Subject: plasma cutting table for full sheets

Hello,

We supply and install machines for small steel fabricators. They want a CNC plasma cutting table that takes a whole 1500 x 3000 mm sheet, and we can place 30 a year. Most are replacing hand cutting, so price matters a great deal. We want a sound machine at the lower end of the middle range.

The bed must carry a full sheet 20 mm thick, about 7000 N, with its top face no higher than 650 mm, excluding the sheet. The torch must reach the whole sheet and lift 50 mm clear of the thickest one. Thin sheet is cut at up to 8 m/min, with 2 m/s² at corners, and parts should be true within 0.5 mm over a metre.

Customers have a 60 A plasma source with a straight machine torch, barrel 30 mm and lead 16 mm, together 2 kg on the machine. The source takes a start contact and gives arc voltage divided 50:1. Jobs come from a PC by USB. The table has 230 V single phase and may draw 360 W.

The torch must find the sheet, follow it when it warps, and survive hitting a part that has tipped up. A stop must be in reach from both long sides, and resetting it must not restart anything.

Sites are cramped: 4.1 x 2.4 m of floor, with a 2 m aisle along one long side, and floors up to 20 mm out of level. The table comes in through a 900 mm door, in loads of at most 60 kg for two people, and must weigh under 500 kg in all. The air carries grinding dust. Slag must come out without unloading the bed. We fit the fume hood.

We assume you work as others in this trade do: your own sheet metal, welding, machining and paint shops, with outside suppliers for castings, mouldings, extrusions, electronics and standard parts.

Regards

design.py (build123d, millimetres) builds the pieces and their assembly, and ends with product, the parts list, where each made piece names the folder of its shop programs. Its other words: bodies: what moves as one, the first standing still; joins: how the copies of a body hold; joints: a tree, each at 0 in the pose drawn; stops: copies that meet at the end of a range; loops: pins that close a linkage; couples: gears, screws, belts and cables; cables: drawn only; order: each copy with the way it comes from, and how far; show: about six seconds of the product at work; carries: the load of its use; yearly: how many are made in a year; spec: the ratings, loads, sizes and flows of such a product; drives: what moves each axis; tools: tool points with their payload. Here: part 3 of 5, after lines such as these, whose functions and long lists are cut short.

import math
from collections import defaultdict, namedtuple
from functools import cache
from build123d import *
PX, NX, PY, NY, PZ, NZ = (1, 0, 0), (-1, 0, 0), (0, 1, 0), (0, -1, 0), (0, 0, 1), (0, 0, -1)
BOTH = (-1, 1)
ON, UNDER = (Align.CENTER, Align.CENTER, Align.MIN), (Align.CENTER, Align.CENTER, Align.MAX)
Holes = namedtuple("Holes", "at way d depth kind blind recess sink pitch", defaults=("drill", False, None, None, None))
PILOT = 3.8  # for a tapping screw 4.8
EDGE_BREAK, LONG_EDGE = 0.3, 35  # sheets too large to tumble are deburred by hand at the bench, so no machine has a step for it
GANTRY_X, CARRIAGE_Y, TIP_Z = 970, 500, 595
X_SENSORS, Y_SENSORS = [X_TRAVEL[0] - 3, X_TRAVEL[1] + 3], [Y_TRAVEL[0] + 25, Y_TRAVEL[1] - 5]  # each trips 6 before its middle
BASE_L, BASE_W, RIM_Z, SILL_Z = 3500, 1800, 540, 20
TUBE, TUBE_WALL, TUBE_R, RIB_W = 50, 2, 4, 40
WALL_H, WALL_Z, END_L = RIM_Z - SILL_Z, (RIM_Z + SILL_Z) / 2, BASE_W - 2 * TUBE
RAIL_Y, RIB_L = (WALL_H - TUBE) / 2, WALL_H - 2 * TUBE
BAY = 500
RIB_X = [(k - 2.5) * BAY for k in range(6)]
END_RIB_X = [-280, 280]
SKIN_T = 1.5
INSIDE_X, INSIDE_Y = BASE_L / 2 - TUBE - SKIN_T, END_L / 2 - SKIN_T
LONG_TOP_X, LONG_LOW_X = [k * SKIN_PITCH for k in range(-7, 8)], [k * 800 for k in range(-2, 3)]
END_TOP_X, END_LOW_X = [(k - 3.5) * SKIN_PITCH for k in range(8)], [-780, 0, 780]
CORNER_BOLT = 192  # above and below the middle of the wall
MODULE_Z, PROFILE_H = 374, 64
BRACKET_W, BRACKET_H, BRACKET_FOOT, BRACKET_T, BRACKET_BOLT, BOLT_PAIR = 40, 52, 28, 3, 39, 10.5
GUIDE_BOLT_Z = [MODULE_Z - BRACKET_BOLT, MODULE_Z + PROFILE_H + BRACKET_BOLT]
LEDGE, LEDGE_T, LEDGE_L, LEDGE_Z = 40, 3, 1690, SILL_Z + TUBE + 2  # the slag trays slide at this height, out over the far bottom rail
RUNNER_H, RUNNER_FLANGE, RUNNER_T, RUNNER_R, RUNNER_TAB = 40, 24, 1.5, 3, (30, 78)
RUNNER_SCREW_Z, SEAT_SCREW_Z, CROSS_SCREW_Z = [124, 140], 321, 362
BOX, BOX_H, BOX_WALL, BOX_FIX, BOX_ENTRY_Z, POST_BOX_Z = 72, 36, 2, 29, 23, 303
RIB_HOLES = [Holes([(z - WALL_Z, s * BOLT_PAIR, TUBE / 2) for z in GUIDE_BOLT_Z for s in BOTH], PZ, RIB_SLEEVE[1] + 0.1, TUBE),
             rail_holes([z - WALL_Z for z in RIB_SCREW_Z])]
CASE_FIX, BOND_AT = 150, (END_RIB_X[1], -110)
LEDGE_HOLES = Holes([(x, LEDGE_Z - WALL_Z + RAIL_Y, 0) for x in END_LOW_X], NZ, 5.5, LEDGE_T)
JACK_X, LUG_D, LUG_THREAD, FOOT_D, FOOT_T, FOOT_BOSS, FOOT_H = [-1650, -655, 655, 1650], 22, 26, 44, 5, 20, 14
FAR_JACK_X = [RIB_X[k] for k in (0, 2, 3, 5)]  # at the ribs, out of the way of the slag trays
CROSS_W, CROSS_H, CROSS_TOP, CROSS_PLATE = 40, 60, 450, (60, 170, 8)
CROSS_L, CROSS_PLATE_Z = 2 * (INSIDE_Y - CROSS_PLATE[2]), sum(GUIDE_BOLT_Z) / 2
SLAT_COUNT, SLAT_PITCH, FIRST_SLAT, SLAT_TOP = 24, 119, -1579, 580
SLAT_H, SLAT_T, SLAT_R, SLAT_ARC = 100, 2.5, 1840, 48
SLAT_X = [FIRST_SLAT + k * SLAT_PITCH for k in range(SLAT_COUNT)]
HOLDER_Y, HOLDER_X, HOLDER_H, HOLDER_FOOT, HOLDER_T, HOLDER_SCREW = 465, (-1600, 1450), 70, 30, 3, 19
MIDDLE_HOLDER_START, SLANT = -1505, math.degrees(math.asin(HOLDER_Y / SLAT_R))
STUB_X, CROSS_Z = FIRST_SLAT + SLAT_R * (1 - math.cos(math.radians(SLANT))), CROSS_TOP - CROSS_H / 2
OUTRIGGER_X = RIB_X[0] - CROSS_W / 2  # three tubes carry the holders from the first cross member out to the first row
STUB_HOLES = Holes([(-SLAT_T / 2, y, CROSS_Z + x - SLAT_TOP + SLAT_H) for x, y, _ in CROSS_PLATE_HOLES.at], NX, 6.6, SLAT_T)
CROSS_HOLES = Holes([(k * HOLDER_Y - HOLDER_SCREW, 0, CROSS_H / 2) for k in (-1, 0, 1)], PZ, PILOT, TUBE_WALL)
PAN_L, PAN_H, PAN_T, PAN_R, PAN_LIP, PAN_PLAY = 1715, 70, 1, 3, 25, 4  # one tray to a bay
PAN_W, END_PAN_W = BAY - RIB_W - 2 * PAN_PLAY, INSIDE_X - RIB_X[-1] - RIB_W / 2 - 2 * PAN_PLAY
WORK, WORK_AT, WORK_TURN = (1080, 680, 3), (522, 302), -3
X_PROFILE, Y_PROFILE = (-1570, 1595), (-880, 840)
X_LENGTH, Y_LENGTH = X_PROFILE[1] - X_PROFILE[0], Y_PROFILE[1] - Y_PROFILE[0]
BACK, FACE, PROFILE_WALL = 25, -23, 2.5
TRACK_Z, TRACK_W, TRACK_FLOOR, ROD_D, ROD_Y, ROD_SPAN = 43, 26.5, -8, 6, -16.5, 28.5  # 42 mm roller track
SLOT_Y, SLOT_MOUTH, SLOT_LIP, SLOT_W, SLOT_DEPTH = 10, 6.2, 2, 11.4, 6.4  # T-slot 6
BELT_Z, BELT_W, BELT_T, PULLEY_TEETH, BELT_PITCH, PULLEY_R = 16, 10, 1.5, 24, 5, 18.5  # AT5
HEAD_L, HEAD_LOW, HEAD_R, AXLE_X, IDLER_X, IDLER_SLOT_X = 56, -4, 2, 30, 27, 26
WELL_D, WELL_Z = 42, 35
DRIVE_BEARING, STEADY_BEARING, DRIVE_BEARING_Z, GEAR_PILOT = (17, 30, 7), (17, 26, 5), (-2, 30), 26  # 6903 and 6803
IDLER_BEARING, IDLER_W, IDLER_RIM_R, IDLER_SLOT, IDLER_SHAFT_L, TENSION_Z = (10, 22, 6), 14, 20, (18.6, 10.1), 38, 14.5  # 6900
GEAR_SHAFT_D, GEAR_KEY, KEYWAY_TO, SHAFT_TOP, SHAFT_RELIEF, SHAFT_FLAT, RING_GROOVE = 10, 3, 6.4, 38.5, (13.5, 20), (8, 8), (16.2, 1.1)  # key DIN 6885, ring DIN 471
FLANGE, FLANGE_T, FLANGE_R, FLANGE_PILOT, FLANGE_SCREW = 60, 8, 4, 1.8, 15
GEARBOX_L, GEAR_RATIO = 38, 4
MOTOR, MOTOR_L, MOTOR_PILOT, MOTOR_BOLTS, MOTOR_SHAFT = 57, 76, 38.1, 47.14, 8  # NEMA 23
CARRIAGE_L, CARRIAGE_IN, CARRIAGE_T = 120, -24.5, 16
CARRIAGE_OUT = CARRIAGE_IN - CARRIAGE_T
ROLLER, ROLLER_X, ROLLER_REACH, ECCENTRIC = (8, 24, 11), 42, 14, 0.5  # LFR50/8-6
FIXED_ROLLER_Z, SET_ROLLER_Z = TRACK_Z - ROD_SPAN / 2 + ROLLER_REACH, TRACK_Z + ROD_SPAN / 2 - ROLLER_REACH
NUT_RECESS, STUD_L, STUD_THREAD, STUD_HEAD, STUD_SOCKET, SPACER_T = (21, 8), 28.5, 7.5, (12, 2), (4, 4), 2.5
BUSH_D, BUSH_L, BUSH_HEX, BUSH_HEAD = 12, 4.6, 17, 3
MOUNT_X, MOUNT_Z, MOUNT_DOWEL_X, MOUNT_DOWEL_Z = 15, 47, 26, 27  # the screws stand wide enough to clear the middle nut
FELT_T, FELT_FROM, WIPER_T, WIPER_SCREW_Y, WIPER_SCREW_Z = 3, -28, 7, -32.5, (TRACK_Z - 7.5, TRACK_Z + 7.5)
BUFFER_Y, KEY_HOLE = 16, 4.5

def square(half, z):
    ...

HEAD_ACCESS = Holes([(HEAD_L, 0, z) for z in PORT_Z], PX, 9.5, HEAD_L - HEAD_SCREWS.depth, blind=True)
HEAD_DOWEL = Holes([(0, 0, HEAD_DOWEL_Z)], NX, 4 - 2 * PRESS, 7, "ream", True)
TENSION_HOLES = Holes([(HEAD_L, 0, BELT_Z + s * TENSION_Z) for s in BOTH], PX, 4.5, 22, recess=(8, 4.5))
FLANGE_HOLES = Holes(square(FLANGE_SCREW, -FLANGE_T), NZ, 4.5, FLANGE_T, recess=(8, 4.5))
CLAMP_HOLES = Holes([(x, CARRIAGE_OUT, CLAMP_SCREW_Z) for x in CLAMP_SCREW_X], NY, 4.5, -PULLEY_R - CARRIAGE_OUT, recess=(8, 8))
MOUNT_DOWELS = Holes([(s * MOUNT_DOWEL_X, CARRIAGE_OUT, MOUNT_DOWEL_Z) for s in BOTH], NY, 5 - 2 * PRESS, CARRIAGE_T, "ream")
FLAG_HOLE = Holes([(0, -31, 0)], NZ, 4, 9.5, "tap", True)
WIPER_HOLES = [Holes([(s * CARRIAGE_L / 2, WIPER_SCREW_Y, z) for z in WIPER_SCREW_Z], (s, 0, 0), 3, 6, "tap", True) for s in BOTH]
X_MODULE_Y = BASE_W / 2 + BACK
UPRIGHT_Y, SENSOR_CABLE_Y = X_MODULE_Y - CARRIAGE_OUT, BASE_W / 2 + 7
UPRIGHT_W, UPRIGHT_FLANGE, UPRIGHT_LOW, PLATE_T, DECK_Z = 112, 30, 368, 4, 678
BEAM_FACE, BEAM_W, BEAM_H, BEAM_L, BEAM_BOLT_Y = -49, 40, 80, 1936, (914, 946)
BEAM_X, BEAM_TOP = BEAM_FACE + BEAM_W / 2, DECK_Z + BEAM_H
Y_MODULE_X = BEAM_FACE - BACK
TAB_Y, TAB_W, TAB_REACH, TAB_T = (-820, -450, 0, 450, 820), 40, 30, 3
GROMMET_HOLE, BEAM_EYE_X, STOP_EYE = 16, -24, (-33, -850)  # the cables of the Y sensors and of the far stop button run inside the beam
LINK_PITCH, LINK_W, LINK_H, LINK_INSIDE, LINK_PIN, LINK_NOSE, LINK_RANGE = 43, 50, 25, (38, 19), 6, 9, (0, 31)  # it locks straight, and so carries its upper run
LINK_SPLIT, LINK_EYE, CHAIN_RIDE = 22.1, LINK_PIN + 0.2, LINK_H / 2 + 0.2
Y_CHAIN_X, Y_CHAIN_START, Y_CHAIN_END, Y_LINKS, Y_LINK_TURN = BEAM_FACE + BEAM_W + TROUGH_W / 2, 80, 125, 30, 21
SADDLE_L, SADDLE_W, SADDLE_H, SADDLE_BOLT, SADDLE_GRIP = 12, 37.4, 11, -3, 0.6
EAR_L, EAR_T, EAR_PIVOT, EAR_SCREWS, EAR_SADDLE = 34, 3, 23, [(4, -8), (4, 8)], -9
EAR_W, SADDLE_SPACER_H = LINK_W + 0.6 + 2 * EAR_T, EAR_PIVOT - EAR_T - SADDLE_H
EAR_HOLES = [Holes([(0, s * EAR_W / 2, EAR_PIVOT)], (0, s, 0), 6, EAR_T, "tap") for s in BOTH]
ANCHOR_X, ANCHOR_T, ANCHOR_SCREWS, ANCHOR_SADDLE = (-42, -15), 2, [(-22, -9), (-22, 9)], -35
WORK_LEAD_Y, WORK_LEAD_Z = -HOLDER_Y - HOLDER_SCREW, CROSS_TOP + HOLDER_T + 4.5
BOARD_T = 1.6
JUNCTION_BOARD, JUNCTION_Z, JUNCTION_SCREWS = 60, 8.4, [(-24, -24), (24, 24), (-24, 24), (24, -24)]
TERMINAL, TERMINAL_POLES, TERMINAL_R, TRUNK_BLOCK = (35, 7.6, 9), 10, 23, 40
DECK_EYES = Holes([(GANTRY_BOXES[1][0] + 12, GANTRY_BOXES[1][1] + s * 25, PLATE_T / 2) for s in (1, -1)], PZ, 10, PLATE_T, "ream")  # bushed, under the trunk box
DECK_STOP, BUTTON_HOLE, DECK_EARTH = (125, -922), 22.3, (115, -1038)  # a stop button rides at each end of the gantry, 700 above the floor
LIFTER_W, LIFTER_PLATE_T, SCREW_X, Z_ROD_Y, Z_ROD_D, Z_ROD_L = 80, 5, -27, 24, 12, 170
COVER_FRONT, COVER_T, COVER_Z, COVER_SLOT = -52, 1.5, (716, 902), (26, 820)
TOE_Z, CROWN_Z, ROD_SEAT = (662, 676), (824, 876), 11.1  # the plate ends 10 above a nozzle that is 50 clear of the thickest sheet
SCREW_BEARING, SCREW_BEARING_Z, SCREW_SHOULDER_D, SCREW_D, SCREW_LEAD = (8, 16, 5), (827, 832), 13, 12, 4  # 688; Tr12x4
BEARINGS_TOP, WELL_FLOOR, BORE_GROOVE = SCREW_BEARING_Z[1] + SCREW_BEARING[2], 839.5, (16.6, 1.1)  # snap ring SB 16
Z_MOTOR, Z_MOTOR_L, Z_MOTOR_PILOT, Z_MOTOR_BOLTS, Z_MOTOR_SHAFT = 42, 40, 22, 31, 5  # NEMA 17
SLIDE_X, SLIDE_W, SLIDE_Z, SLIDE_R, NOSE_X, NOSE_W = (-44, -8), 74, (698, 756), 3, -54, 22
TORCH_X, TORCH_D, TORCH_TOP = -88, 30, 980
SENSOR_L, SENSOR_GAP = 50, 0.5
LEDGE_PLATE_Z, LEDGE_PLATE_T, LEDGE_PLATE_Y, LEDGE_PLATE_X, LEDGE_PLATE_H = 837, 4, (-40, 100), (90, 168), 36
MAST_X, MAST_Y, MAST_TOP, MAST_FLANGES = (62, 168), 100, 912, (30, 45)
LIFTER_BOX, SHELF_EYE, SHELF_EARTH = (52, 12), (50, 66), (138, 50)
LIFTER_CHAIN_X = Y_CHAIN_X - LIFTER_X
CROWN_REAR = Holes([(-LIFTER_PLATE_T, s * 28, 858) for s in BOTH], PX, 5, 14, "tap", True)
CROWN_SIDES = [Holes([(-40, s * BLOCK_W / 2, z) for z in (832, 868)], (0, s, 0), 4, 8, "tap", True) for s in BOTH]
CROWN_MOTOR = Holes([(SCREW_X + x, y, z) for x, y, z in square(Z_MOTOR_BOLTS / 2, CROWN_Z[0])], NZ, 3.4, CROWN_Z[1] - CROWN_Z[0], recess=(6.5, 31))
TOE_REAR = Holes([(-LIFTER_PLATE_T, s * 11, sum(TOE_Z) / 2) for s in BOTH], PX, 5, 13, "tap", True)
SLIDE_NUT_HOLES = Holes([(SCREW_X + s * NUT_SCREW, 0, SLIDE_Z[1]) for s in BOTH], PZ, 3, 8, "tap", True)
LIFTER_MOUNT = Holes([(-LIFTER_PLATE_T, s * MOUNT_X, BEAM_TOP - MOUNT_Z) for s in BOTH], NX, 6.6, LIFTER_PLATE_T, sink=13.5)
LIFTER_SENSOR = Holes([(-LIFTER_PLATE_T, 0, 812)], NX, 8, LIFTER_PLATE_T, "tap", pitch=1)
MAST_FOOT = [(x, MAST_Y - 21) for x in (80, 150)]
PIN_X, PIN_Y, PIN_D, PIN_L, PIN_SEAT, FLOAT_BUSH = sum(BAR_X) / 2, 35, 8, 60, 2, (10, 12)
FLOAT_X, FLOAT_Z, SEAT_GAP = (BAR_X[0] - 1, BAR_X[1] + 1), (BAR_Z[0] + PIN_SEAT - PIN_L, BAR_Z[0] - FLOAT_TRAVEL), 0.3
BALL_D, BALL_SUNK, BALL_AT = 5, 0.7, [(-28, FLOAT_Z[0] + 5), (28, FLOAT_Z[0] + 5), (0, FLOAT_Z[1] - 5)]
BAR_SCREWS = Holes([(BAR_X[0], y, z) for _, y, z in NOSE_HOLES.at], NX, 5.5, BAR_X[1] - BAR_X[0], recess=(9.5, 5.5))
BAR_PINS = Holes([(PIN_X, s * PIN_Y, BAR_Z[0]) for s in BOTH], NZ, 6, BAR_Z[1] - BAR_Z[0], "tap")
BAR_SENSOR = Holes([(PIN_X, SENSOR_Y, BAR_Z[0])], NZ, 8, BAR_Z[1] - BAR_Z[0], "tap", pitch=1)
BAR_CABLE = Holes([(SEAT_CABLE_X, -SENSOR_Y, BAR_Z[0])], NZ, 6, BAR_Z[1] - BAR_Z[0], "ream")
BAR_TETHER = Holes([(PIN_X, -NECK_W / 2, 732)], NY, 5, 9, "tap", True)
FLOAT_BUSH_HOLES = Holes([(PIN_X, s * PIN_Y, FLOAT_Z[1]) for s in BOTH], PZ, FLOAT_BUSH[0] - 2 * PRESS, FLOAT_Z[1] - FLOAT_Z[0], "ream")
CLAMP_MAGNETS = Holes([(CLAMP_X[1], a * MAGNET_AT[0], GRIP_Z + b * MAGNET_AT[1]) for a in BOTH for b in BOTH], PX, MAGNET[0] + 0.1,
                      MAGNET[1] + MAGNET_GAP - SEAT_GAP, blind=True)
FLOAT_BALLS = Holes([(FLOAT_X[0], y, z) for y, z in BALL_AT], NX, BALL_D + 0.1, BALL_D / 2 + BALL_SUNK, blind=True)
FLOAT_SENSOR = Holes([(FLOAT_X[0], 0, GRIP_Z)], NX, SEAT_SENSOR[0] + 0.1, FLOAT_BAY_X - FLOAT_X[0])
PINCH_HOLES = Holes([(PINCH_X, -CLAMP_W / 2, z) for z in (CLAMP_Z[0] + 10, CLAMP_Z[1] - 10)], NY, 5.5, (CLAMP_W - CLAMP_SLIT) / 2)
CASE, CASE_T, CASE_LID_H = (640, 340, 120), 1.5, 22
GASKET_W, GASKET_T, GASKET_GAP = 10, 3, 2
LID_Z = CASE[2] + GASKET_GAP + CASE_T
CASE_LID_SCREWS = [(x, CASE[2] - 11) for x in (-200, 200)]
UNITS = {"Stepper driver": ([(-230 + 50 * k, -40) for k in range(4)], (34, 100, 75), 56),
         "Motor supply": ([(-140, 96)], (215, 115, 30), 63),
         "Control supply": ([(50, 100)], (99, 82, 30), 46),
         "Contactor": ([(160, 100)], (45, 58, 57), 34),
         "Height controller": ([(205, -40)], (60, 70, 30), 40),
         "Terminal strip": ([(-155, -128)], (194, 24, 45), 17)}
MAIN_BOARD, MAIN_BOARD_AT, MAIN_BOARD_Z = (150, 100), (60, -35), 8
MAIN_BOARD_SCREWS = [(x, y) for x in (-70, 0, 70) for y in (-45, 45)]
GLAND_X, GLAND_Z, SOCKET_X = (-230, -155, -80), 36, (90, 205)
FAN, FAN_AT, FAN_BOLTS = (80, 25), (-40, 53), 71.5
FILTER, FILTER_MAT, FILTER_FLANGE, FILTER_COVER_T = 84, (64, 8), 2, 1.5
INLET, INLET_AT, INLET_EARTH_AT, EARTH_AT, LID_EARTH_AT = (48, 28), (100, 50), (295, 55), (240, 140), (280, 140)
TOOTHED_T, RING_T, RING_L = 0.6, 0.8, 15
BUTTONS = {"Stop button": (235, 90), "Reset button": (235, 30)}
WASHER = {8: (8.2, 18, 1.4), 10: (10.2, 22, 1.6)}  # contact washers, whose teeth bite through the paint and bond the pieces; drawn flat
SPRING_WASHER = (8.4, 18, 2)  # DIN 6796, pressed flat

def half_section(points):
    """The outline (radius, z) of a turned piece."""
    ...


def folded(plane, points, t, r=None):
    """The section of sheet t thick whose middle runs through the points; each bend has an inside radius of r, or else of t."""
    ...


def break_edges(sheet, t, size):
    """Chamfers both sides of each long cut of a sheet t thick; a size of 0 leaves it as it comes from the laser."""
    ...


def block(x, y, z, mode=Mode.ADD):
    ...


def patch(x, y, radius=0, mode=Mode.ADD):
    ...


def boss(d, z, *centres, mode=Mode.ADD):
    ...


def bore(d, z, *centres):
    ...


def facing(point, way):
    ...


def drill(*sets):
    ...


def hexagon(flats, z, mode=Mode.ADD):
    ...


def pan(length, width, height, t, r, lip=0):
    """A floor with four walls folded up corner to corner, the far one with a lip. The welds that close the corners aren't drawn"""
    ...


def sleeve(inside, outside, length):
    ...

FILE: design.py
def make_chain_mast():
    t = LEDGE_PLATE_T
    with BuildPart() as mast:
        path = [(MAST_Y - MAST_FLANGES[0], LEDGE_PLATE_Z + t / 2), (MAST_Y, LEDGE_PLATE_Z + t / 2), (MAST_Y, MAST_TOP - t / 2), (MAST_Y + MAST_FLANGES[1], MAST_TOP - t / 2)]
        extrude(folded(Plane.YZ.offset(MAST_X[0]), path, t), MAST_X[1] - MAST_X[0], dir=PX)
        bore(5.5, (LEDGE_PLATE_Z, LEDGE_PLATE_Z + t), *MAST_FOOT)
        bore(5.5, (MAST_TOP - t, MAST_TOP), *[(LIFTER_CHAIN_X + y, Y_CHAIN_END + x) for x, y in [*EAR_SCREWS, (EAR_SADDLE, SADDLE_BOLT)]])
    return mast.part


# ======== Control box

def unit_screws(name):
    centres, _, reach = UNITS[name]
    return [(x, y + s * reach) for x, y in centres for s in BOTH]


def make_control_case(edge_break=EDGE_BREAK):
    length, width, height = CASE
    with BuildPart() as case:
        pan(length, width, height, CASE_T, CASE_T)
        break_edges(case, CASE_T, edge_break)
        bore(5.5, (0, CASE_T), *[(x, s * CASE_FIX) for x in END_RIB_X for s in BOTH], BOND_AT)
        bore(2.8, (0, CASE_T), *[p for name in UNITS for p in unit_screws(name)])
        bore(4.2, (0, CASE_T), *[(MAIN_BOARD_AT[0] + x, MAIN_BOARD_AT[1] + y) for x, y in MAIN_BOARD_SCREWS])
        bore(5, (0, CASE_T), EARTH_AT, INLET_EARTH_AT)
        drill(Holes([(x, -width / 2, GLAND_Z) for x in GLAND_X + SOCKET_X], NY, 16.2, CASE_T))
        drill(*[Holes([(x, s * width / 2, z) for x, z in CASE_LID_SCREWS], (0, s, 0), 2.8, CASE_T) for s in BOTH])
        with BuildSketch(*[Plane.YZ.offset(s * (length - CASE_T) / 2) for s in BOTH]):  # air in at the fan, out opposite
            with Locations(FAN_AT):
                with GridLocations(0, 8, 1, 8):
                    SlotOverall(58, 4.5)
        for s, d in zip(BOTH, (5.5, PILOT)):
            with BuildSketch(Plane.YZ.offset(s * (length - CASE_T) / 2)):
                with Locations(FAN_AT):
                    with GridLocations(FAN_BOLTS, FAN_BOLTS, 2, 2):
                        Circle(d / 2)
        with BuildSketch(Plane.YZ.offset((length - CASE_T) / 2)):
            with Locations(INLET_AT):
                Rectangle(*INLET)
                with GridLocations(0, INLET[1] + 12, 1, 2):
                    Circle(1.4)
        extrude(amount=CASE_T, both=True, mode=Mode.SUBTRACT)
    return case.part


def make_control_lid(edge_break=EDGE_BREAK):
    length, width, _ = CASE
    with BuildPart() as lid:
        pan(length + 2 * CASE_T + 1, width + 2 * CASE_T, -CASE_LID_H, CASE_T, CASE_T)
        bore(BUTTON_HOLE, (-CASE_T, 0), *BUTTONS.values())
        bore(5, (-CASE_T, 0), LID_EARTH_AT)
        drill(*[Holes([(x, s * (width / 2 + CASE_T), z - LID_Z) for x, z in CASE_LID_SCREWS], (0, s, 0), 4, CASE_T) for s in BOTH])
        break_edges(lid, CASE_T, edge_break)
    return lid.part


def make_lid_gasket():
    with BuildPart() as gasket:
        with BuildSketch():
            Rectangle(CASE[0], CASE[1])
            Rectangle(CASE[0] - 2 * GASKET_W, CASE[1] - 2 * GASKET_W, mode=Mode.SUBTRACT)
        extrude(amount=-GASKET_T)
    return gasket.part


@cache
def make_filter_mat():
    with BuildPart() as mat:
        with BuildSketch():
            RectangleRounded(FILTER_MAT[0], FILTER_MAT[0], 5)
        extrude(amount=FILTER_MAT[1])
    return mat.part


@cache
def make_filter_frame():
    with BuildPart() as holder:
        with BuildSketch():
            RectangleRounded(FILTER, FILTER, 4)
        extrude(amount=FILTER_MAT[1])
        add(make_filter_mat(), mode=Mode.SUBTRACT)
        drill(Holes(square(FAN_BOLTS / 2, FILTER_MAT[1]), PZ, 5.2, FILTER_MAT[1], recess=(10, FILTER_MAT[1] - FILTER_FLANGE)))
    return holder.part


@cache
def make_filter_cover():  # it snaps on by a bead, and is drawn as a tight fit
    t = FILTER_COVER_T
    with BuildPart() as cover:
        with BuildSketch(Plane.XY.offset(FILTER_FLANGE)):
            RectangleRounded(FILTER + 2 * t, FILTER + 2 * t, 4 + t)
        extrude(amount=FILTER_MAT[1] - FILTER_FLANGE + t)
        with BuildSketch():
            RectangleRounded(FILTER, FILTER, 4)
        extrude(amount=FILTER_MAT[1], mode=Mode.SUBTRACT)
        with BuildSketch(Plane.XY.offset(FILTER_MAT[1])):
            with GridLocations(0, 8, 1, 8):
                SlotOverall(58, 4.5)
        extrude(amount=t, mode=Mode.SUBTRACT)
    return cover.part


@cache
def make_unit(name):
    _, (length, width, height), reach = UNITS[name]
    with BuildPart() as unit:
        Box(length, width, height, align=ON)
        Box(12, 2 * reach + 9, 2, align=ON)
        bore(4, (0, 2), *[(0, s * reach) for s in BOTH])
        if name == "Stepper driver":  # cooling fins
            with Locations(*[(-length / 2, 0, 10 + 9 * k) for k in range(7)]):
                Box(16, width, 5, mode=Mode.SUBTRACT)
        with Locations((0, 0, height)):
            with GridLocations(5, width - 8, 6, 2):
                Hole(1.6, 3)
    return unit.part


def make_interface_board():
    with BuildPart() as board:
        with BuildSketch():
            Rectangle(*MAIN_BOARD)
            with Locations(*MAIN_BOARD_SCREWS):
                Circle(1.6, mode=Mode.SUBTRACT)
        extrude(amount=BOARD_T)
    return board.part


@cache
def make_junction_board():
    with BuildPart() as board:
        with BuildSketch():
            Rectangle(JUNCTION_BOARD, JUNCTION_BOARD)
            with Locations(*JUNCTION_SCREWS):
                Circle(1.6, mode=Mode.SUBTRACT)
        extrude(amount=BOARD_T)
    return board.part


@cache
def make_toothed_washer():  # DIN 6797, with its teeth drawn flat
    with BuildPart() as washer:
        with BuildSketch():
            Circle(5)
            Circle(2.65, mode=Mode.SUBTRACT)
            with PolarLocations(5, 8):
                Rectangle(2.4, 1.4, mode=Mode.SUBTRACT)
        extrude(amount=TOOTHED_T)
    return washer.part


@cache
def make_ring_terminal():  # DIN 46234
    with BuildPart() as terminal:
        with BuildSketch():
            Circle(5)
            patch((-RING_L, 0), (-1.5, 1.5))
            Circle(2.65, mode=Mode.SUBTRACT)
        extrude(amount=RING_T)
        with Locations(facing((-RING_L, 0, 2.4), PX)):
            Cylinder(2.2, 5, align=ON)
    return terminal.part


@cache
def make_standoff():
    return sleeve(3, 4.2, MAIN_BOARD_Z)


def make_fan():
    with BuildPart() as fan:
        with BuildSketch():
            RectangleRounded(FAN[0], FAN[0], 4)
            Circle(FAN[0] / 2 - 2, mode=Mode.SUBTRACT)
            with GridLocations(FAN_BOLTS, FAN_BOLTS, 2, 2):
                Circle(PILOT / 2, mode=Mode.SUBTRACT)
        extrude(amount=FAN[1])
        with PolarLocations(0, 2, 0, 180):
            Box(FAN[0] - 2, 4, 3, align=ON)
        boss(32, (0, FAN[1] - 2))
        with Locations((0, 0, 13)):
            with PolarLocations(24, 7):
                Box(22, 18, 1.2, rotation=(45, 0, 0))
    return fan.part


def make_mains_inlet():  # IEC 60320 C14
    with BuildPart() as inlet:
        Box(INLET[0] + 8, INLET[1] + 22, 3, align=ON)
        Box(INLET[0] - 0.4, INLET[1] - 0.4, 45, align=UNDER)
        block((-22, 2.5), (-8.2, 8.2), (-14, 3), Mode.SUBTRACT)
        block((10, 20), (-8, 8), (3, 7))
        bore(4, (0, 3), *[(0, s * (INLET[1] / 2 + 6)) for s in BOTH])
    return inlet.part


@cache
def make_gland():
    with BuildPart() as gland:
        boss(16, (-8, 6))
        hexagon(19, (0, 3.5))
        revolve(half_section([(0, 5.5), (10.5, 5.5), (10.5, 19), (7.6, 25), (0, 25)]))
        Hole(5.25)
    return gland.part


@cache
def make_panel_socket():
    with BuildPart() as socket:
        boss(16, (-12, 8))
        boss(19, (0, 2))
        bore(12.5, (-2, 8))
        block((-1, 1), (5, 7), (-2, 8))  # key
    return socket.part


@cache
def make_panel_nut(d):
    with BuildPart() as nut:
        hexagon(d + 5, (0, 4))
        Hole(d / 2)
    return nut.part


@cache
def make_push_button(knob, behind=42, neck=14):
    with BuildPart() as button:
        boss(22, (-behind, 0))
        boss(29, (0, 8))
        boss(16, (8, neck))
        boss(knob, (neck, neck + knob / 4))
        fillet(button.edges().sort_by(Axis.Z)[-1], knob / 6)
    return button.part


# ======== Where each copy stands, what it moves with, and the order in which it goes on
# On the modules, gantry and lifter every thread without a lock nut gets thread locker, which isn't listed as a join

AT, BODIES = defaultdict(list), defaultdict(list, frame=[])
JOINS, JOINTS, COUPLES, LOOPS, DRIVES, GROUPS = [], [], [], [], [], []


def frame(origin, x_dir, z_dir):
    return Plane(origin, x_dir, z_dir).location


def lifted(holes, by):
    return [Vector(p) + Vector(holes.way) * by for p in holes.at]


def join(kind, these, those):
    JOINS.extend([a, b, kind] for a in these for b in those)


def pair(kind, these, those):
    JOINS.extend([a, b, kind] for a, b in zip(these, those))


class Bench:
    """A sub-assembly, laid out in its own frame."""

    def __init__(self, origin=Location(), body="frame", steps=None):
        self.origin, self.body, self.steps = origin, body, [] if steps is None else steps

    def within(self, place=Location(), body=None):
        return Bench(self.origin * place, body or self.body, self.steps)

    def aside(self, place=Location(), body=None):
        return Bench(self.origin * place, body or self.body)

    def point(self, p):
        return [round(v, 3) for v in (self.origin * Pos(p)).position]

    def way(self, v):
        return [round(a, 5) for a in (self.origin * Pos(v)).position - self.origin.position]

    def place(self, piece, *places, body=None):
        first = len(AT[piece]) + 1
        AT[piece] += [self.origin * p for p in places or [Location()]]
        names = [f"{piece}-{k}" for k in range(first, len(AT[piece]) + 1)]
        BODIES[body or self.body] += names
        return names

    def step(self, names, way=PZ, travel=60, **how):
        self.steps.append({"put": names, **(how or {"from": self.way(way), "travel": travel})})

    def put(self, piece, *places, way=PZ, travel=60, body=None, **how):
        names = self.place(piece, *places, body=body)
        self.step(names, way, travel, **how)
        return names

    def fix(self, piece, points, way, travel=30, body=None):
        return self.put(piece, *[facing(p, way) for p in points], way=way, travel=travel, body=body)

    def bolt(self, screw, points, top, grip):
        """Screws from above, with lock nuts below."""
        self.fix(screw, [(x, y, top) for x, y in points], PZ, 50)
        self.fix("Lock nut M5", [(x, y, top - grip) for x, y in points], NZ)

    def take(self, name, other, way=PZ, travel=100, **how):
        GROUPS.append({"group": name, "steps": other.steps})
        self.step(["@" + name], way, travel, **how)

    def bearing(self, name, place, way, inner, outer):
        rings = self.place(name + " inner ring", place, body=inner) + self.place(name + " outer ring", place, body=outer)
        self.step(rings, way)
        return rings

    def hinge(self, name, at, axis, on=None, **more):
        JOINTS.append({"name": name, "type": "hinge", "on": on or self.body, "moves": name, "at": self.point(at), "axis": self.way(axis), **more})


def build_wall(turn, distance, length, rails, posts, ribs, sheet, screws, jack_x=()):
    wall = Bench(Rot(0, 0, turn) * frame((0, TUBE / 2 - distance, WALL_Z), NX, PY))
    long_wall = length == BASE_L
    bottom = wall.put(rails[0], Pos(0, -RAIL_Y) * Rot(0, 0, 180))
    uprights = [wall.put(post, Pos(s * (length - TUBE) / 2, 0) * Rot(0, 0, -90 * s))[0] for post, s in zip(posts, BOTH)]
    for post, s in zip(uprights, BOTH):
        way = Vector(PZ if long_wall else (s, 0, 0))
        join("weld", wall.fix("Post sleeve", [Vector(s * (length - TUBE) / 2, k * CORNER_BOLT) - way * TUBE / 2 for k in BOTH], way, 60), [post])
    for rib, places in ribs.items():
        for x in places:
            bench = wall.within(Pos(x, 0) * Rot(0, 0, 90))
            uprights += bench.put(rib)
            if long_wall:
                join("weld", bench.fix("Rib sleeve", lifted(RIB_HOLES[0], -TUBE), PZ, 60), uprights[-1:])
    join("weld", uprights, bottom + wall.put(rails[1], Pos(0, RAIL_Y)))  # MIG, ground flush inside
    jacks = [(x, -WALL_H / 2, -(TUBE + LUG_D) / 2) for x in jack_x]
    if jacks:
        join("weld", wall.put("Jack lug", *[facing(p, PY) for p in jacks], way=NZ), bottom)
    skin = wall.put(sheet, Pos(0, 0, TUBE / 2))
    if long_wall:
        wall.fix("Tapping screw 4.8x13", [(x, SEAT_SCREW_Z - WALL_Z, TUBE / 2 + SKIN_T) for x in RIB_X], PZ)
    else:
        ledge = wall.within(frame((0, LEDGE_Z - WALL_Z, TUBE / 2 + SKIN_T), NX, PZ))
        ledge.put("Ledge")
        ledge.fix("Tapping screw 4.8x13", lifted(LEDGE_HOLES, -LEDGE_T), PZ)
    wall.fix("Tapping screw 4.8x13", [(x, s * RAIL_Y, TUBE / 2 + SKIN_T) for s, row in zip(BOTH, screws) for x in row], PZ)
    if jacks:
        spindles = wall.fix("Jack screw", [(x, 122 - WALL_Z, z) for x, _, z in jacks], PY, 80)
        pair("glue", wall.put("Jack foot", *[facing((x, -WALL_Z, z), PY) for x, _, z in jacks], way=NY), spindles)  # screwed on with thread locker
        wall.fix("Thin nut M12", [(x, y + TUBE, z) for x, y, z in jacks], PY, 60)  # locks the level
    return wall, skin

def build_base(table):
    table.take("near wall", build_wall(0, BASE_W / 2, BASE_L, ("Long bottom rail", "Long top rail"), ("Near box post", "Corner post"),
                                       {"Hanger rib": RIB_X[:3], "Rib": RIB_X[3:]}, "Near wall sheet", (LONG_LOW_X, LONG_TOP_X), JACK_X)[0])
    for name, turn, sheet in (("left wall", -90, "End wall sheet"), ("right wall", 90, "Right wall sheet")):
        wall, skin = build_wall(turn, BASE_L / 2, END_L, ("End bottom rail", "End top rail"), ("End post",) * 2, {"End rib": END_RIB_X}, sheet, ((), END_TOP_X))
        if turn > 0:  # the frame's own earth stud, which stands out sideways inside the control box
            join("weld", wall.fix("Frame earth stud", [(-BOND_AT[0], BOND_AT[1], -TUBE / 2)], NZ), ["End rib-3"])
            join("snap", wall.put("Wall grommet", Pos(-WORK_LEAD_Y, WORK_LEAD_Z - WALL_Z, TUBE / 2)), skin)
        table.take(name, wall, PY)
    table.take("far wall", build_wall(180, BASE_W / 2, BASE_L, ("Far bottom rail", "Long top rail"), ("Corner post", "Far box post"),
                                      {"Rib": RIB_X}, "Far wall sheet", ((), LONG_TOP_X), FAR_JACK_X)[0], PY)
    sides, corners = (table, table.within(Rot(0, 0, 180))), [(a * (BASE_L - TUBE) / 2, WALL_Z + b * CORNER_BOLT) for a in BOTH for b in BOTH]
    for side in sides:
        side.fix("Contact washer M10", [(x, -BASE_W / 2, z) for x, z in corners], NY)
        side.fix("Hex bolt M10x120", [(x, -BASE_W / 2 - WASHER[10][2], z) for x, z in corners], NY, 125)
    stubs = [Pos(STUB_X, s * HOLDER_Y, SLAT_TOP - SLAT_H) * Rot(0, 0, -s * SLANT) for s in BOTH]
    for k, x in enumerate(RIB_X, 1):
        member = table.aside()
        tube = member.put("Cross tube", Pos(x, 0, CROSS_Z) * Rot(0, 0, 90))
        join("weld", member.put("Cross plate", *[frame((x, s * CROSS_L / 2, CROSS_PLATE_Z), (-s, 0, 0), (0, s, 0)) for s in BOTH], way=PX), tube)
        if k == 1:
            arms = member.put("Outrigger", *[frame((OUTRIGGER_X, n * HOLDER_Y, CROSS_Z), NX, (0, 0, n or 1)) for n in (-1, 1, 0)], way=NX)
            join("weld", arms, tube)
            pair("weld", member.put("Cross plate", *[at * frame((SLAT_T / 2, 0, CROSS_Z - SLAT_TOP + SLAT_H), PZ, PX) for at in stubs], way=NX), arms)
        table.take(f"cross member {k}", member, path=[[0, 0, 6], [math.copysign(40, x), 0, 0], [0, 0, 240]])
    table.put("Tray runner", *[Pos(x, 0, LEDGE_Z) for x in RIB_X], path=[[BAY / 4, 0, 0], [0, BASE_W, 0]])
    for side in sides:  # only now are the walls drawn tight on the members between them
        for piece, y in (("Contact washer M10", 2 * TUBE - BASE_W / 2), ("Nut M10", 2 * TUBE - BASE_W / 2 + WASHER[10][2])):
            for s in BOTH:
                side.put(piece, *[facing((x, y, z), PY) for x, z in corners if s * x > 0], path=[side.way((0, 30, 0)), side.way((s * 50, 0, 0))])
    for side, tab_y in zip(sides, (INSIDE_Y, END_L / 2)):
        from_above = [side.way(move) for move in ((0, 30, 0), (60, 0, 0), (0, 0, RIM_Z))]
        side.put("Tapping screw 4.8x19", *[facing((x, -CROSS_L / 2, CROSS_SCREW_Z), PY) for x in RIB_X], path=from_above)
        side.put("Tapping screw 4.8x13", *[facing((x, RUNNER_T - tab_y, z), PY) for x in RIB_X for z in RUNNER_SCREW_Z], path=from_above)
    holders = table.put("Middle holder", Pos(0, 0, CROSS_TOP)) + table.put("Side holder", *[Pos(0, s * HOLDER_Y, CROSS_TOP) for s in BOTH])
    table.fix("Tapping screw 4.8x13", [(x, y, CROSS_TOP + HOLDER_T) for x in RIB_X for y, _, _ in CROSS_HOLES.at], PZ)
    work_lug.put("Cable lug")
    work_lug.fix("Cap screw M5x16", [(0, 0, 2)], PZ)
    work_lug.put("Lock nut M5", facing((0, 0, -HOLDER_T), NZ), path=[[0, 0, -15], [60, 0, 0], [0, 0, 130]])
    bow = Rot(0, 0, 180 - SLAT_ARC / 2) * Pos(SLAT_R, 0)
    slats = table.put("Slat", *[Pos(x + SLAT_R + SLAT_T / 2, 0, SLAT_TOP - SLAT_H) * bow for x in SLAT_X[1:]], travel=80)
    join("rests", slats, holders)
    table.put("Short slat", *stubs, travel=140)
    for at in stubs:
        table.within(at).fix("Hex bolt M6x12", STUB_HOLES.at, NX)
    under = [slat for slat, x in zip(slats, SLAT_X[1:]) if abs(x - WORK_AT[0]) < WORK[0] / 2]
    join("rests", table.put("Steel sheet", Pos(*WORK_AT, SLAT_TOP) * Rot(0, 0, WORK_TURN)), under)


def build_slag_trays(table):
    """They slide in through the open bays of the far wall, and out again by their lips, with nothing else taken off."""
    y, end_x = PAN_L / 2 + PAN_PLAY - INSIDE_Y, INSIDE_X - PAN_PLAY - END_PAN_W / 2
    ends = table.put("End slag tray", *[Pos(s * end_x, y, LEDGE_Z) for s in BOTH], way=PY, travel=BASE_W)
    middle = table.put("Slag tray", *[Pos(x + BAY / 2, y, LEDGE_Z) for x in RIB_X[:-1]], way=PY, travel=BASE_W)
    runners = ["Ledge-1", *(f"Tray runner-{k + 1}" for k in range(len(RIB_X))), "Ledge-2"]
    for k, tray in enumerate([ends[0], *middle, ends[1]]):
        join("rests", [tray], runners[k:k + 2])


def build_carriage(bench, name, axis, rods):
    plate = bench.put("Carriage")
    bench.put("Eccentric bush", frame((0, CARRIAGE_IN - BUSH_HEAD, SET_ROLLER_Z), PX, PY), way=PY)
    rollers = [(-ROLLER_X, FIXED_ROLLER_Z), (ECCENTRIC, SET_ROLLER_Z), (ROLLER_X, FIXED_ROLLER_Z)]
    bench.fix("Roller spacer", [(x, CARRIAGE_IN, z) for x, z in rollers], PY)
    for k, (x, z) in enumerate(rollers):
        body, place = f"{name} roller {k + 1}", facing((x, ROD_Y, z), PY)
        roller = bench.place("Roller", place, body=body)
        bench.step(roller + bench.place("Roller race", place), PY)
        bench.hinge(body, (x, ROD_Y, z), PY)
        COUPLES.append({"follows": body, "drive": axis, "between": roller + [rods[k % 2]], "friction": True})
    bench.put("Roller stud", *[facing((x, ROD_Y + ROLLER[2] / 2, z), NY) for x, z in rollers], way=PY)
    bench.fix("Conical washer M8", [(x, CARRIAGE_OUT + NUT_RECESS[1], z) for x, z in rollers], NY)
    bench.fix("Thin nut M8", [(x, CARRIAGE_OUT + NUT_RECESS[1] - SPRING_WASHER[2], z) for x, z in rollers], NY)
    join("press", bench.fix("Dowel 5x20", lifted(MOUNT_DOWELS, -CARRIAGE_T), NY), plate)
    bench.fix("Cap screw M4x8", FLAG_HOLE.at, NZ)  # its head trips the sensors
    for s, holes in zip(BOTH, WIPER_HOLES):
        wiper = bench.aside(frame((s * CARRIAGE_L / 2, 0, TRACK_Z), PY, holes.way))
        cap = wiper.put("Wiper cap")
        join("glue", wiper.put("Wiper felt", way=NZ), cap)
        bench.take(cap[0].lower(), wiper, holes.way)
        bench.fix("Cap screw M3x12", lifted(holes, WIPER_T), holes.way)
    clamp = bench.put("Belt clamp", way=PY)
    bench.fix("Cap screw M4x20", lifted(CLAMP_HOLES, -CLAMP_HOLES.recess[1]), NY)
    return clamp


def build_drive(bench, name, axis):
    turning, spinning = f"{name} pulley", f"{name} motor"
    head, axle = bench.put("Drive head"), bench.within(Pos(AXLE_X, 0))
    spindle = axle.aside()
    shaft = spindle.put("Drive shaft", body=turning)  # it stands on its collar while either bearing is pressed on
    lower = spindle.bearing("Drive bearing", Pos(0, 0, DRIVE_BEARING_Z[0]), PZ, turning, bench.body)
    pulley = axle.put("Drive pulley", Pos(0, 0, BELT_Z), way=NY, body=turning)
    axle.take(f"{name} spindle", spindle, NZ, 60)  # pressed in by the outer ring
    upper = axle.bearing("Steady bearing", Pos(0, 0, DRIVE_BEARING_Z[1]), PZ, turning, bench.body)  # with a sleeve that bears on both rings
    for both in (lower, upper):
        pair("press", both, shaft + head)
    for s in BOTH:
        axle.fix("Set screw M5x8", [(0, s * (SHAFT_FLAT[0] + 8), BELT_Z)], (0, s, 0), body=turning)
    join("snap", axle.put("Shaft ring", Pos(0, 0, WELL_Z), body=turning), shaft)
    flange = axle.within(Pos(0, 0, HEAD_LOW))
    flange.put("Gearbox flange", way=NZ)
    flange.fix("Cap screw M4x12", lifted(FLANGE_HOLES, -FLANGE_HOLES.recess[1]), NZ)
    gearbox = flange.within(Pos(0, 0, -FLANGE_T))
    sun, carrier = gearbox.place("Gearbox sun", body=spinning), gearbox.place("Gearbox carrier", body=turning)
    gearbox.step(gearbox.place("Gearbox case") + sun + carrier, NZ)
    motor = gearbox.within(Pos(0, 0, -GEARBOX_L))
    stator, bell, rotor = motor.place("Motor stator"), motor.place("Motor end bell"), motor.place("Motor rotor", body=spinning)
    motor.step(stator + bell + rotor, NZ)
    join("clamp", sun, rotor)
    motor.fix("Cap screw M4x50", square(MOTOR_BOLTS / 2, -5), NZ, 130)
    join("press", motor.put("Motor plug", Pos(MOTOR / 2, 0, 8 - MOTOR_L), way=PX), bell)  # it latches in its socket
    axle.hinge(turning, (0, 0, BELT_Z), PZ)
    motor.hinge(spinning, (0, 0, -MOTOR_L / 2), PZ)
    COUPLES.append({"follows": spinning, "drive": turning, "ratio": GEAR_RATIO, "between": sun + carrier, "unit": True})
    # 1.8 Nm at standstill and 1.0 Nm at 333 rpm, through 4:1 at 95%, on a pitch radius of 19.1
    DRIVES.append({"joint": axis, "by": stator + rotor, "rated": 195, "peak": 355, "speed": 167})
    return head, pulley


def build_idler(bench, name):
    turning = f"{name} idler"
    head, axle = bench.put("Idler head"), bench.within(Pos(IDLER_X, 0, BELT_Z))
    wheel = axle.aside()
    pulley = wheel.put("Idler pulley", body=turning)
    for s in BOTH:
        _, outer = wheel.bearing("Idler bearing", facing((0, 0, s * (IDLER_W / 2 - IDLER_BEARING[2])), (0, 0, s)), (0, 0, s), bench.body, turning)
        join("press", [outer], pulley)
        if s < 0:
            wheel.put("Idler spacer")
    axle.take(turning, wheel, path=[axle.way((AXLE_X - IDLER_X, 0, 0)), axle.way((0, -60, 0))])
    shaft = axle.put("Idler shaft", way=NZ)  # it slides through both inner rings and their spacer, which the clips then shut in
    join("snap", axle.put("Idler clip", *[Pos(0, 0, z) * Rot(0, 0, 90) for z in (-IDLER_W / 2 - 1, IDLER_W / 2)], way=NY), shaft)
    bench.fix("Cap screw M4x30", lifted(TENSION_HOLES, -TENSION_HOLES.recess[1]), PX)  # these draw the belt tight; the setting is no joint
    axle.hinge(turning, (0, 0, 0), PZ)
    return head, pulley


def build_module(name, axis, origin, length, driven_end, carriage_at, fixed, moving, fixings, sensors):
    module = Bench(origin, fixed)
    profile = module.put(f"{axis} profile")
    rods = module.fix(f"{axis} guide rod", [(-length / 2, ROD_Y, TRACK_Z + s * ROD_SPAN / 2) for s in BOTH], PX, length)
    join("crimp", rods, profile)  # the groove's lips are rolled down on each rod
    nuts = [frame((x, SLOT_Y, PROFILE_H), PX, PZ) for x in fixings] + [frame((x, SLOT_Y, 0), PX, NZ) for x in fixings + sensors]
    module.put("Slot nut", *nuts, way=PX, travel=length)
    carriage = module.aside(Pos(carriage_at, 0), moving)
    clamp = build_carriage(carriage, name, axis, rods)
    module.take(f"{name} carriage", carriage, (math.copysign(1, carriage_at), 0, 0), length / 2 - abs(carriage_at) + CARRIAGE_L)
    ends = []
    for s in (driven_end, -driven_end):
        place = Pos(s * length / 2, 0) * Rot(0, 0, 90 - 90 * s)
        bench, end = module.aside(place), module.within(place)
        head, pulley = build_drive(bench, name, axis) if s == driven_end else build_idler(bench, name)
        join("press", bench.fix("Dowel 4x12", lifted(HEAD_DOWEL, -6), NX), head)
        bench.fix("Buffer", [(0, -s * BUFFER_Y, TRACK_Z)], NX)
        end.take(f"{name} {'drive' if s == driven_end else 'tensioner'}", bench, PX)
        end.fix("Cap screw M5x16", lifted(HEAD_ACCESS, -HEAD_ACCESS.depth), PX, 75)
        ends.append((end, head, pulley))
    belt = module.put(f"{axis} belt", Pos(driven_end * (AXLE_X - IDLER_X) / 2, 0, BELT_Z), in_place="threaded")[0]
    for end, head, _ in ends:
        join("press", end.put("Head cap", Pos(AXLE_X, 0, PROFILE_H)), head)
        for s in BOTH:
            join("press", end.put("Window plug", frame((AXLE_X, s * BACK, BELT_Z), PX, (0, -s, 0)), way=(0, s, 0)), head)
    (_, _, driver), (_, _, idler) = ends
    COUPLES.insert(0, {"follows": f"{name} pulley", "drive": axis, "ratio": sum(module.way(PX)) * 360 / (PULLEY_TEETH * BELT_PITCH), "between": driver + clamp, "belt": belt})
    COUPLES.append({"follows": f"{name} idler", "drive": f"{name} pulley", "between": idler + driver, "belt": belt})
    module.put("Axis sensor", *[Pos(x, SLOT_Y, -7) for x in sensors], way=NZ)
    module.fix("Button screw M5x12", [(x, SLOT_Y, -7) for x in sensors], NZ)
    return module


def build_x_axis(table, name, s, sensors):
    """s is 1 on the near side and -1 on the far one."""
    side, middle = table.within(Rot(0, 0, 90 - 90 * s)), sum(X_PROFILE) / 2
    along = lambda places: [s * (x - middle) for x in places]
    module = build_module(name, "X", side.origin * Pos(s * middle, -X_MODULE_Y, MODULE_Z), X_LENGTH, s, *along([GANTRY_X]), "frame", "gantry", along(RIB_X), along(sensors))
    for up, z, bolt_z in zip(BOTH, (MODULE_Z, MODULE_Z + PROFILE_H), GUIDE_BOLT_Z):
        side.put("Guide bracket", *[frame((x, -BASE_W / 2, z), (up, 0, 0), (0, 0, up)) for x in RIB_X], way=NY)
        side.fix("Hex bolt M6x65", [(x + a * BOLT_PAIR, -BASE_W / 2 - BRACKET_T, bolt_z) for x in RIB_X for a in BOTH], NY, 70)
        if up < 0:  # the module is set down on the lower brackets
            side.take(f"{name} module", module, NY)
        side.fix("Button screw M5x8", [(x, SLOT_Y - X_MODULE_Y, z + up * BRACKET_T) for x in RIB_X], (0, 0, up))


def build_box(bench, box, lid, screw, fixing):
    case = bench.put(box)
    bench.fix(screw, [Vector(fixing) * s * BOX_FIX + (0, 0, BOX_WALL) for s in BOTH], PZ, 50)
    if box == "Trunk box":
        bench.put("Trunk block", Pos(0, 0, JUNCTION_Z))
    else:
        card = bench.aside(Pos(0, 0, JUNCTION_Z))
        board = card.put("Junction board")
        join("solder", card.put("Screw terminal", *[Rot(0, 0, 90 * k) * Pos(0, TERMINAL_R, BOARD_T) for k in range(4)]), board)
        bench.take(board[0].lower(), card)
    bench.fix("Tapping screw 2.9x6.5", [(x, y, JUNCTION_Z + BOARD_T) for x, y in JUNCTION_SCREWS[:2 if box == "Trunk box" else 4]], PZ, 40)
    join("press", bench.put(lid, Pos(0, 0, BOX_H)), case)


def build_gantry(gantry):
    for name, s in (("near", 1), ("far", -1)):
        leg = gantry.aside()
        upright = leg.put("Upright", Rot(0, 0, 90 - 90 * s) * Pos(0, -UPRIGHT_Y))
        deck = leg.put("Top plate" if s > 0 else "Far top plate", frame((0, 0, DECK_Z - PLATE_T / 2), PX, (0, 0, s)))
        join("weld", deck, upright)
        if s > 0:
            join("press", leg.fix("Deck bush", [(x, y, DECK_Z - PLATE_T) for x, y, _ in DECK_EYES.at], PZ), deck)
            build_earth_stud(leg.within(frame((*DECK_EARTH, DECK_Z - PLATE_T), PX, NZ)), deck)
        leg.put("Gantry stop button", Pos(DECK_STOP[0], s * DECK_STOP[1], DECK_Z))
        leg.fix("Panel nut M22", [(DECK_STOP[0], s * DECK_STOP[1], DECK_Z - PLATE_T)], NZ)
        gantry.take(f"{name} upright", leg, (0, -s, 0))
        gantry.fix("Button screw M6x16", [(a * MOUNT_X, -s * (UPRIGHT_Y + PLATE_T), MODULE_Z + MOUNT_Z) for a in BOTH], (0, -s, 0))
    bridge, seat_z = gantry.aside(), BEAM_TOP - PROFILE_H - TAB_T
    beam = bridge.put("Beam", Pos(BEAM_X, 0, DECK_Z + BEAM_H / 2) * Rot(0, 0, 90))
    bolts = [(BEAM_X, s * y) for y in BEAM_BOLT_Y for s in BOTH]
    join("weld", bridge.fix("Beam sleeve", [(x, y, DECK_Z) for x, y in bolts], PZ, 90), beam)
    join("weld", bridge.put("Beam seat", *[Pos(BEAM_FACE, y, seat_z) for y in TAB_Y], way=NX), beam)
    join("weld", bridge.put("Chain trough", Pos(Y_CHAIN_X, 0, DECK_Z) * Rot(0, 0, 90), way=PX), beam)  # stitched
    join("snap", bridge.put("Beam grommet", *[Pos(BEAM_EYE_X, y, BEAM_TOP - TUBE_WALL) for y in Y_SENSORS]), beam)
    join("snap", bridge.fix("Beam grommet", [(STOP_EYE[0], s * STOP_EYE[1], DECK_Z + TUBE_WALL) for s in BOTH], NZ), beam)
    for s, plug in zip(BOTH, ("Beam cable plug", "Beam plug")):
        join("press", bridge.put(plug, frame((BEAM_X, s * BEAM_L / 2, DECK_Z + BEAM_H / 2), PX, (0, s, 0)), way=(0, s, 0)), beam)
    gantry.take("beam", bridge)
    gantry.fix("Contact washer M8", [(x, y, BEAM_TOP) for x, y in bolts], PZ)
    gantry.fix("Hex bolt M8x100", [(x, y, BEAM_TOP + WASHER[8][2]) for x, y in bolts], PZ, 105)
    gantry.fix("Contact washer M8", [(x, y, DECK_Z - PLATE_T) for x, y in bolts], NZ)
    gantry.fix("Lock nut M8", [(x, y, DECK_Z - PLATE_T - WASHER[8][2]) for x, y in bolts], NZ)
    middle = sum(Y_PROFILE) / 2
    along = lambda places: [y - middle for y in places]
    origin = gantry.origin * frame((Y_MODULE_X, middle, BEAM_TOP), PY, NZ)
    gantry.take("Y module", build_module("Y", "Y", origin, Y_LENGTH, -1, *along([CARRIAGE_Y]), "gantry", "carriage", along(TAB_Y), along(Y_SENSORS)), NX)
    gantry.fix("Button screw M5x8", [(Y_MODULE_X + SLOT_Y, y, seat_z) for y in TAB_Y], NZ)
    gantry.put("Beam tab", *[Pos(BEAM_FACE, y, BEAM_TOP) for y in TAB_Y])
    gantry.fix("Button screw M5x8", [(Y_MODULE_X + SLOT_Y, y, BEAM_TOP + TAB_T) for y in TAB_Y], PZ)
    gantry.fix("Tapping screw 4.8x13", [(BEAM_X, y, BEAM_TOP + TAB_T) for y in TAB_Y], PZ)


def build_torch_holder(lifter):
    holder = lifter.aside(Pos(TORCH_X, 0), "slide")
    float_block = holder.put("Float block", body="float")
    for z, way in zip(FLOAT_Z, (PZ, NZ)):
        join("press", holder.put("Float bush", *[facing((x, y, z), way) for x, y, _ in FLOAT_BUSH_HOLES.at], way=-Vector(way), body="float"), float_block)
    join("glue", holder.fix("Seat ball", lifted(FLOAT_BALLS, -BALL_SUNK), NX, body="float"), float_block)  # cured under the clamp, so that each centres in its cone
    join("glue", holder.fix("Seat sensor", lifted(FLOAT_SENSOR, -SEAT_GAP), PX, body="float"), float_block)
    holder.fix("Float pin", lifted(BAR_PINS, -PIN_SEAT), NZ, 70)
    base = holder.put("Float base")  # the pins are screwed into it, not it onto them
    join("press", holder.fix("Cable bush", BAR_CABLE.at, PZ), base)
    holder.fix("Barrel sensor", lifted(BAR_SENSOR, -SENSOR_GAP), PZ, 50)  # switches after 3.5 of the float's 5
    holder.put("Sensor nut", Pos(*lifted(BAR_SENSOR, -BAR_SENSOR.depth)) * Rot(0, 0, 90))
    holder.put("Tether eye", frame(*BAR_TETHER.at, NZ, NY), way=NY)
    holder.fix("Button screw M5x8", lifted(BAR_TETHER, RING_T), NY)
    lifter.take("torch holder", holder, NX)
    lifter.within(Pos(TORCH_X, 0), "slide").fix("Cap screw M5x16", lifted(BAR_SCREWS, -BAR_SCREWS.recess[1]), NX)
    breakaway = holder.aside(body="float")
    torch = breakaway.within(Pos(0, 0, TIP_Z))
    barrel = torch.put("Torch body")
    for consumable in ("Electrode", "Swirl ring", "Nozzle", "Retaining cap", "Shield"):
        torch.put(consumable, way=NZ)
    clamp = breakaway.put("Torch clamp", way=NZ, travel=100)
    breakaway.put("Tether eye", frame(PINCH_HOLES.at[1], NZ, NY), way=NY)
    breakaway.fix("Cap screw M5x45", [PINCH_HOLES.at[0], lifted(PINCH_HOLES, RING_T)[1]], NY, 50)
    join("clamp", clamp, barrel)
    join("glue", magnets := breakaway.fix("Magnet", lifted(CLAMP_MAGNETS, -CLAMP_MAGNETS.depth), PX), clamp)
    join("magnet", magnets, float_block)
    lifter.take("torch", breakaway, NX)


def build_lifter(lifter):
    lifter.put("Lifter plate", way=NX)
    lifter.fix("Countersunk screw M6x16", LIFTER_MOUNT.at, NX)
    unit = lifter.aside()
    axis = unit.within(Pos(SCREW_X, 0))
    crown = unit.put("Lifter top block")
    rings = [axis.bearing("Screw bearing", Pos(0, 0, z), PZ, "Z screw", "carriage") for z in SCREW_BEARING_Z]
    join("snap", axis.put("Bore ring", Pos(0, 0, BEARINGS_TOP)), crown)
    rods = axis.fix("Z guide rod", [(0, s * Z_ROD_Y, CROWN_Z[0] + ROD_SEAT) for s in BOTH], NZ)
    screw, nut = axis.place("Lead screw", body="Z screw"), axis.place("Lead nut", Pos(0, 0, SLIDE_Z[1]), body="slide")
    runner = unit.aside(body="slide")
    slide = runner.put("Lifter slide")
    for z, way in zip(SLIDE_Z, (PZ, NZ)):
        join("press", runner.put("Ball bushing", *[facing((SCREW_X, s * Z_ROD_Y, z), way) for s in BOTH], way=-Vector(way)), slide)
    runner.step(screw + nut, PZ, 70)
    runner.fix("Button screw M3x10", lifted(SLIDE_NUT_HOLES, 4), PZ)
    unit.take("Z slide", runner, NZ, 200)
    for both in rings:
        pair("press", both, screw + crown)
    axis.put("Screw lock nut", Pos(0, 0, BEARINGS_TOP), body="Z screw")
    join("press", rods, crown + unit.put("Lifter bottom block", way=NZ))
    coupling = axis.put("Coupling", Pos(0, 0, CROWN_Z[0] + 21), body="Z screw")
    motor = axis.within(Pos(0, 0, CROWN_Z[1]))
    stator, bell, rotor = motor.place("Z motor stator"), motor.place("Z motor end bell"), motor.place("Z motor rotor", body="Z screw")
    motor.step(stator + bell + rotor)
    join("press", motor.put("Z motor plug", Pos(0, -Z_MOTOR / 2, Z_MOTOR_L - 6), way=NY), bell)  # it latches in its socket
    join("clamp", coupling, screw + rotor)
    unit.fix("Cap screw M3x25", lifted(CROWN_MOTOR, -CROWN_MOTOR.recess[1]), NZ, 58)
    lifter.take("lifter", unit, NX)
    lifter.fix("Cap screw M5x16", lifted(TOE_REAR, LIFTER_PLATE_T), PX)
    lifter.fix("Barrel sensor", lifted(LIFTER_SENSOR, 2.3), PX)
    lifter.fix("Sensor nut", lifted(LIFTER_SENSOR, -LIFTER_PLATE_T), PX, 60)
    shelf = lifter.put("Lifter shelf", way=PX)
    join("snap", lifter.put("Shelf grommet", Pos(*SHELF_EYE, LEDGE_PLATE_Z - LEDGE_PLATE_T)), shelf)
    build_earth_stud(lifter.within(Pos(*SHELF_EARTH, LEDGE_PLATE_Z)), shelf)
    lifter.fix("Cap screw M5x20", lifted(CROWN_REAR, LIFTER_PLATE_T + LEDGE_PLATE_T), PX)
    lifter.put("Chain mast")
    lifter.bolt("Button screw M5x16", MAST_FOOT, LEDGE_PLATE_Z + LEDGE_PLATE_T, 2 * LEDGE_PLATE_T)
    lifter.put("Lifter cover", way=NX)
    for holes in CROWN_SIDES:
        lifter.fix("Button screw M4x8", lifted(holes, COVER_T), holes.way)
    build_torch_holder(lifter)
    axis.hinge("Z screw", (0, 0, CROWN_Z[0]), PZ)
    COUPLES.append({"follows": "Z screw", "drive": "Z", "ratio": -360 / SCREW_LEAD, "between": screw + nut, "unit": True})
    # 0.4 Nm at standstill and 0.25 Nm at 375 rpm, on a lead of 4 at 35%
    DRIVES.append({"joint": "Z", "by": stator + rotor, "rated": 135, "peak": 220, "speed": 25})


class Chain:
    """A drag chain: it lies along x from its anchor, bends up and back, and ends at an ear that is reach along and rise above."""

    def __init__(self, name, bench, moving, count, link_turn, reach, rise):
        self.names = [f"{name} link {k + 1}" for k in range(count)]
        self.bench, self.moving, self.count, self.link_turn, self.reach, self.rise = bench, moving, count, link_turn, reach, rise
        self.places, at = [], Location()
        for turn in self.turns(0):
            self.places.append(at := at * Rot(0, -turn, 0))
            at = at * Pos(LINK_PITCH, 0)

    def headings(self, lying, bend):
        """So many links lie flat, the loop turns through the bend, and the last four links arch toward the ear."""
        return [min(max((k + 1 - lying) * self.link_turn, 0), bend) + 0.21 * (180 - bend) * max(k + 5 - self.count, 0) for k in range(self.count)]

    @cache
    def turns(self, travel):
        """The angle at each pivot when the ear has moved by travel."""
        end = lambda *shape: LINK_PITCH * sum(1j ** (a / 90) for a in self.headings(*shape))
        lying, bend = (self.count + (self.reach + travel) / LINK_PITCH - 180 / self.link_turn) / 2, 175
        for _ in range(60):
            here = end(lying, bend)
            miss, a, b = complex(self.reach + travel, self.rise) - here, (end(lying + 0.01, bend) - here) / 0.01, (end(lying, bend + 0.01) - here) / 0.01
            lying += 0.5 * (miss.conjugate() * b).imag / (a.conjugate() * b).imag
            bend += 0.5 * (a.conjugate() * miss).imag / (a.conjugate() * b).imag
        headings = self.headings(lying, bend)
        return [b - a for a, b in zip([0] + headings, headings)]

    def pose(self, travel):
        return {name: round(a - b, 4) for name, a, b in list(zip(self.names, self.turns(travel), self.turns(0)))[:-1]}

    def build(self, saddle, hand, floor_t, deck_t):
        bench, ear = self.bench, self.bench.within(Pos(self.reach, 0, self.rise - EAR_PIVOT), self.moving)
        bench.put("Chain anchor", Pos(0, 0, -CHAIN_RIDE))
        bench.bolt("Button screw M5x12", ANCHOR_SCREWS, ANCHOR_T - CHAIN_RIDE, ANCHOR_T + floor_t)
        ear.put("Chain ear")
        ear.bolt("Button screw M5x16", EAR_SCREWS, EAR_T, EAR_T + deck_t)
        for before, name, place, turn in zip([bench.body] + self.names, self.names, self.places, self.turns(0)):
            bench.put("Chain link", place, body=name, in_place="opened")  # its cheeks spring over the pins of the next link
            bench.hinge(name, place.position, NY, before, range=[round(a - turn, 4) for a in LINK_RANGE], limp=True)  # the first link stops on its floor
        for holes in EAR_HOLES:
            ear.fix("Thin nut M6", holes.at, holes.way, 12)
            ear.fix("Button screw M6x12", lifted(holes, 3), holes.way, 14)
        ear.put("Saddle spacer", frame((EAR_SADDLE, 0, EAR_T), (hand, 0, 0), PZ))
        for end, x, z, screw, under in ((bench, ANCHOR_SADDLE, ANCHOR_T - CHAIN_RIDE, "Cap screw M5x35", ANCHOR_T + floor_t),
                                        (ear, EAR_SADDLE, EAR_T + SADDLE_SPACER_H, "Cap screw M5x45", SADDLE_SPACER_H + EAR_T + deck_t)):
            end.put(saddle, frame((x, 0, z), (hand, 0, 0), PZ))
            end.put(saddle, frame((x, 0, z + 2 * SADDLE_H), (-hand, 0, 0), NZ))
            end.bolt(screw, [(x, hand * SADDLE_BOLT)], z + 2 * SADDLE_H, 2 * SADDLE_H + under)
        LOOPS.append({"between": [self.names[-1], self.moving], "at": ear.point((0, 0, EAR_PIVOT)), "axis": bench.way(NY)})
        return self

    def lane(self, y):
        """A cable's way through every link."""
        links = [self.bench.within(place) for place in self.places]
        return [[name, link.point((LINK_PITCH / 2, y, 0)), link.way(PX)] for name, link in zip(self.names, links)]


def build_earth_point(bench, turns=(0,)):
    bench.put("Toothed washer")
    for k, turn in enumerate(turns):
        bench.put("Ring terminal", Pos(0, 0, TOOTHED_T + k * RING_T) * Rot(0, 0, turn))
    bench.put("Lock nut M5", Pos(0, 0, TOOTHED_T + len(turns) * RING_T))


def build_earth_stud(bench, plate):
    join("weld", bench.put("Frame earth stud"), plate)
    build_earth_point(bench)
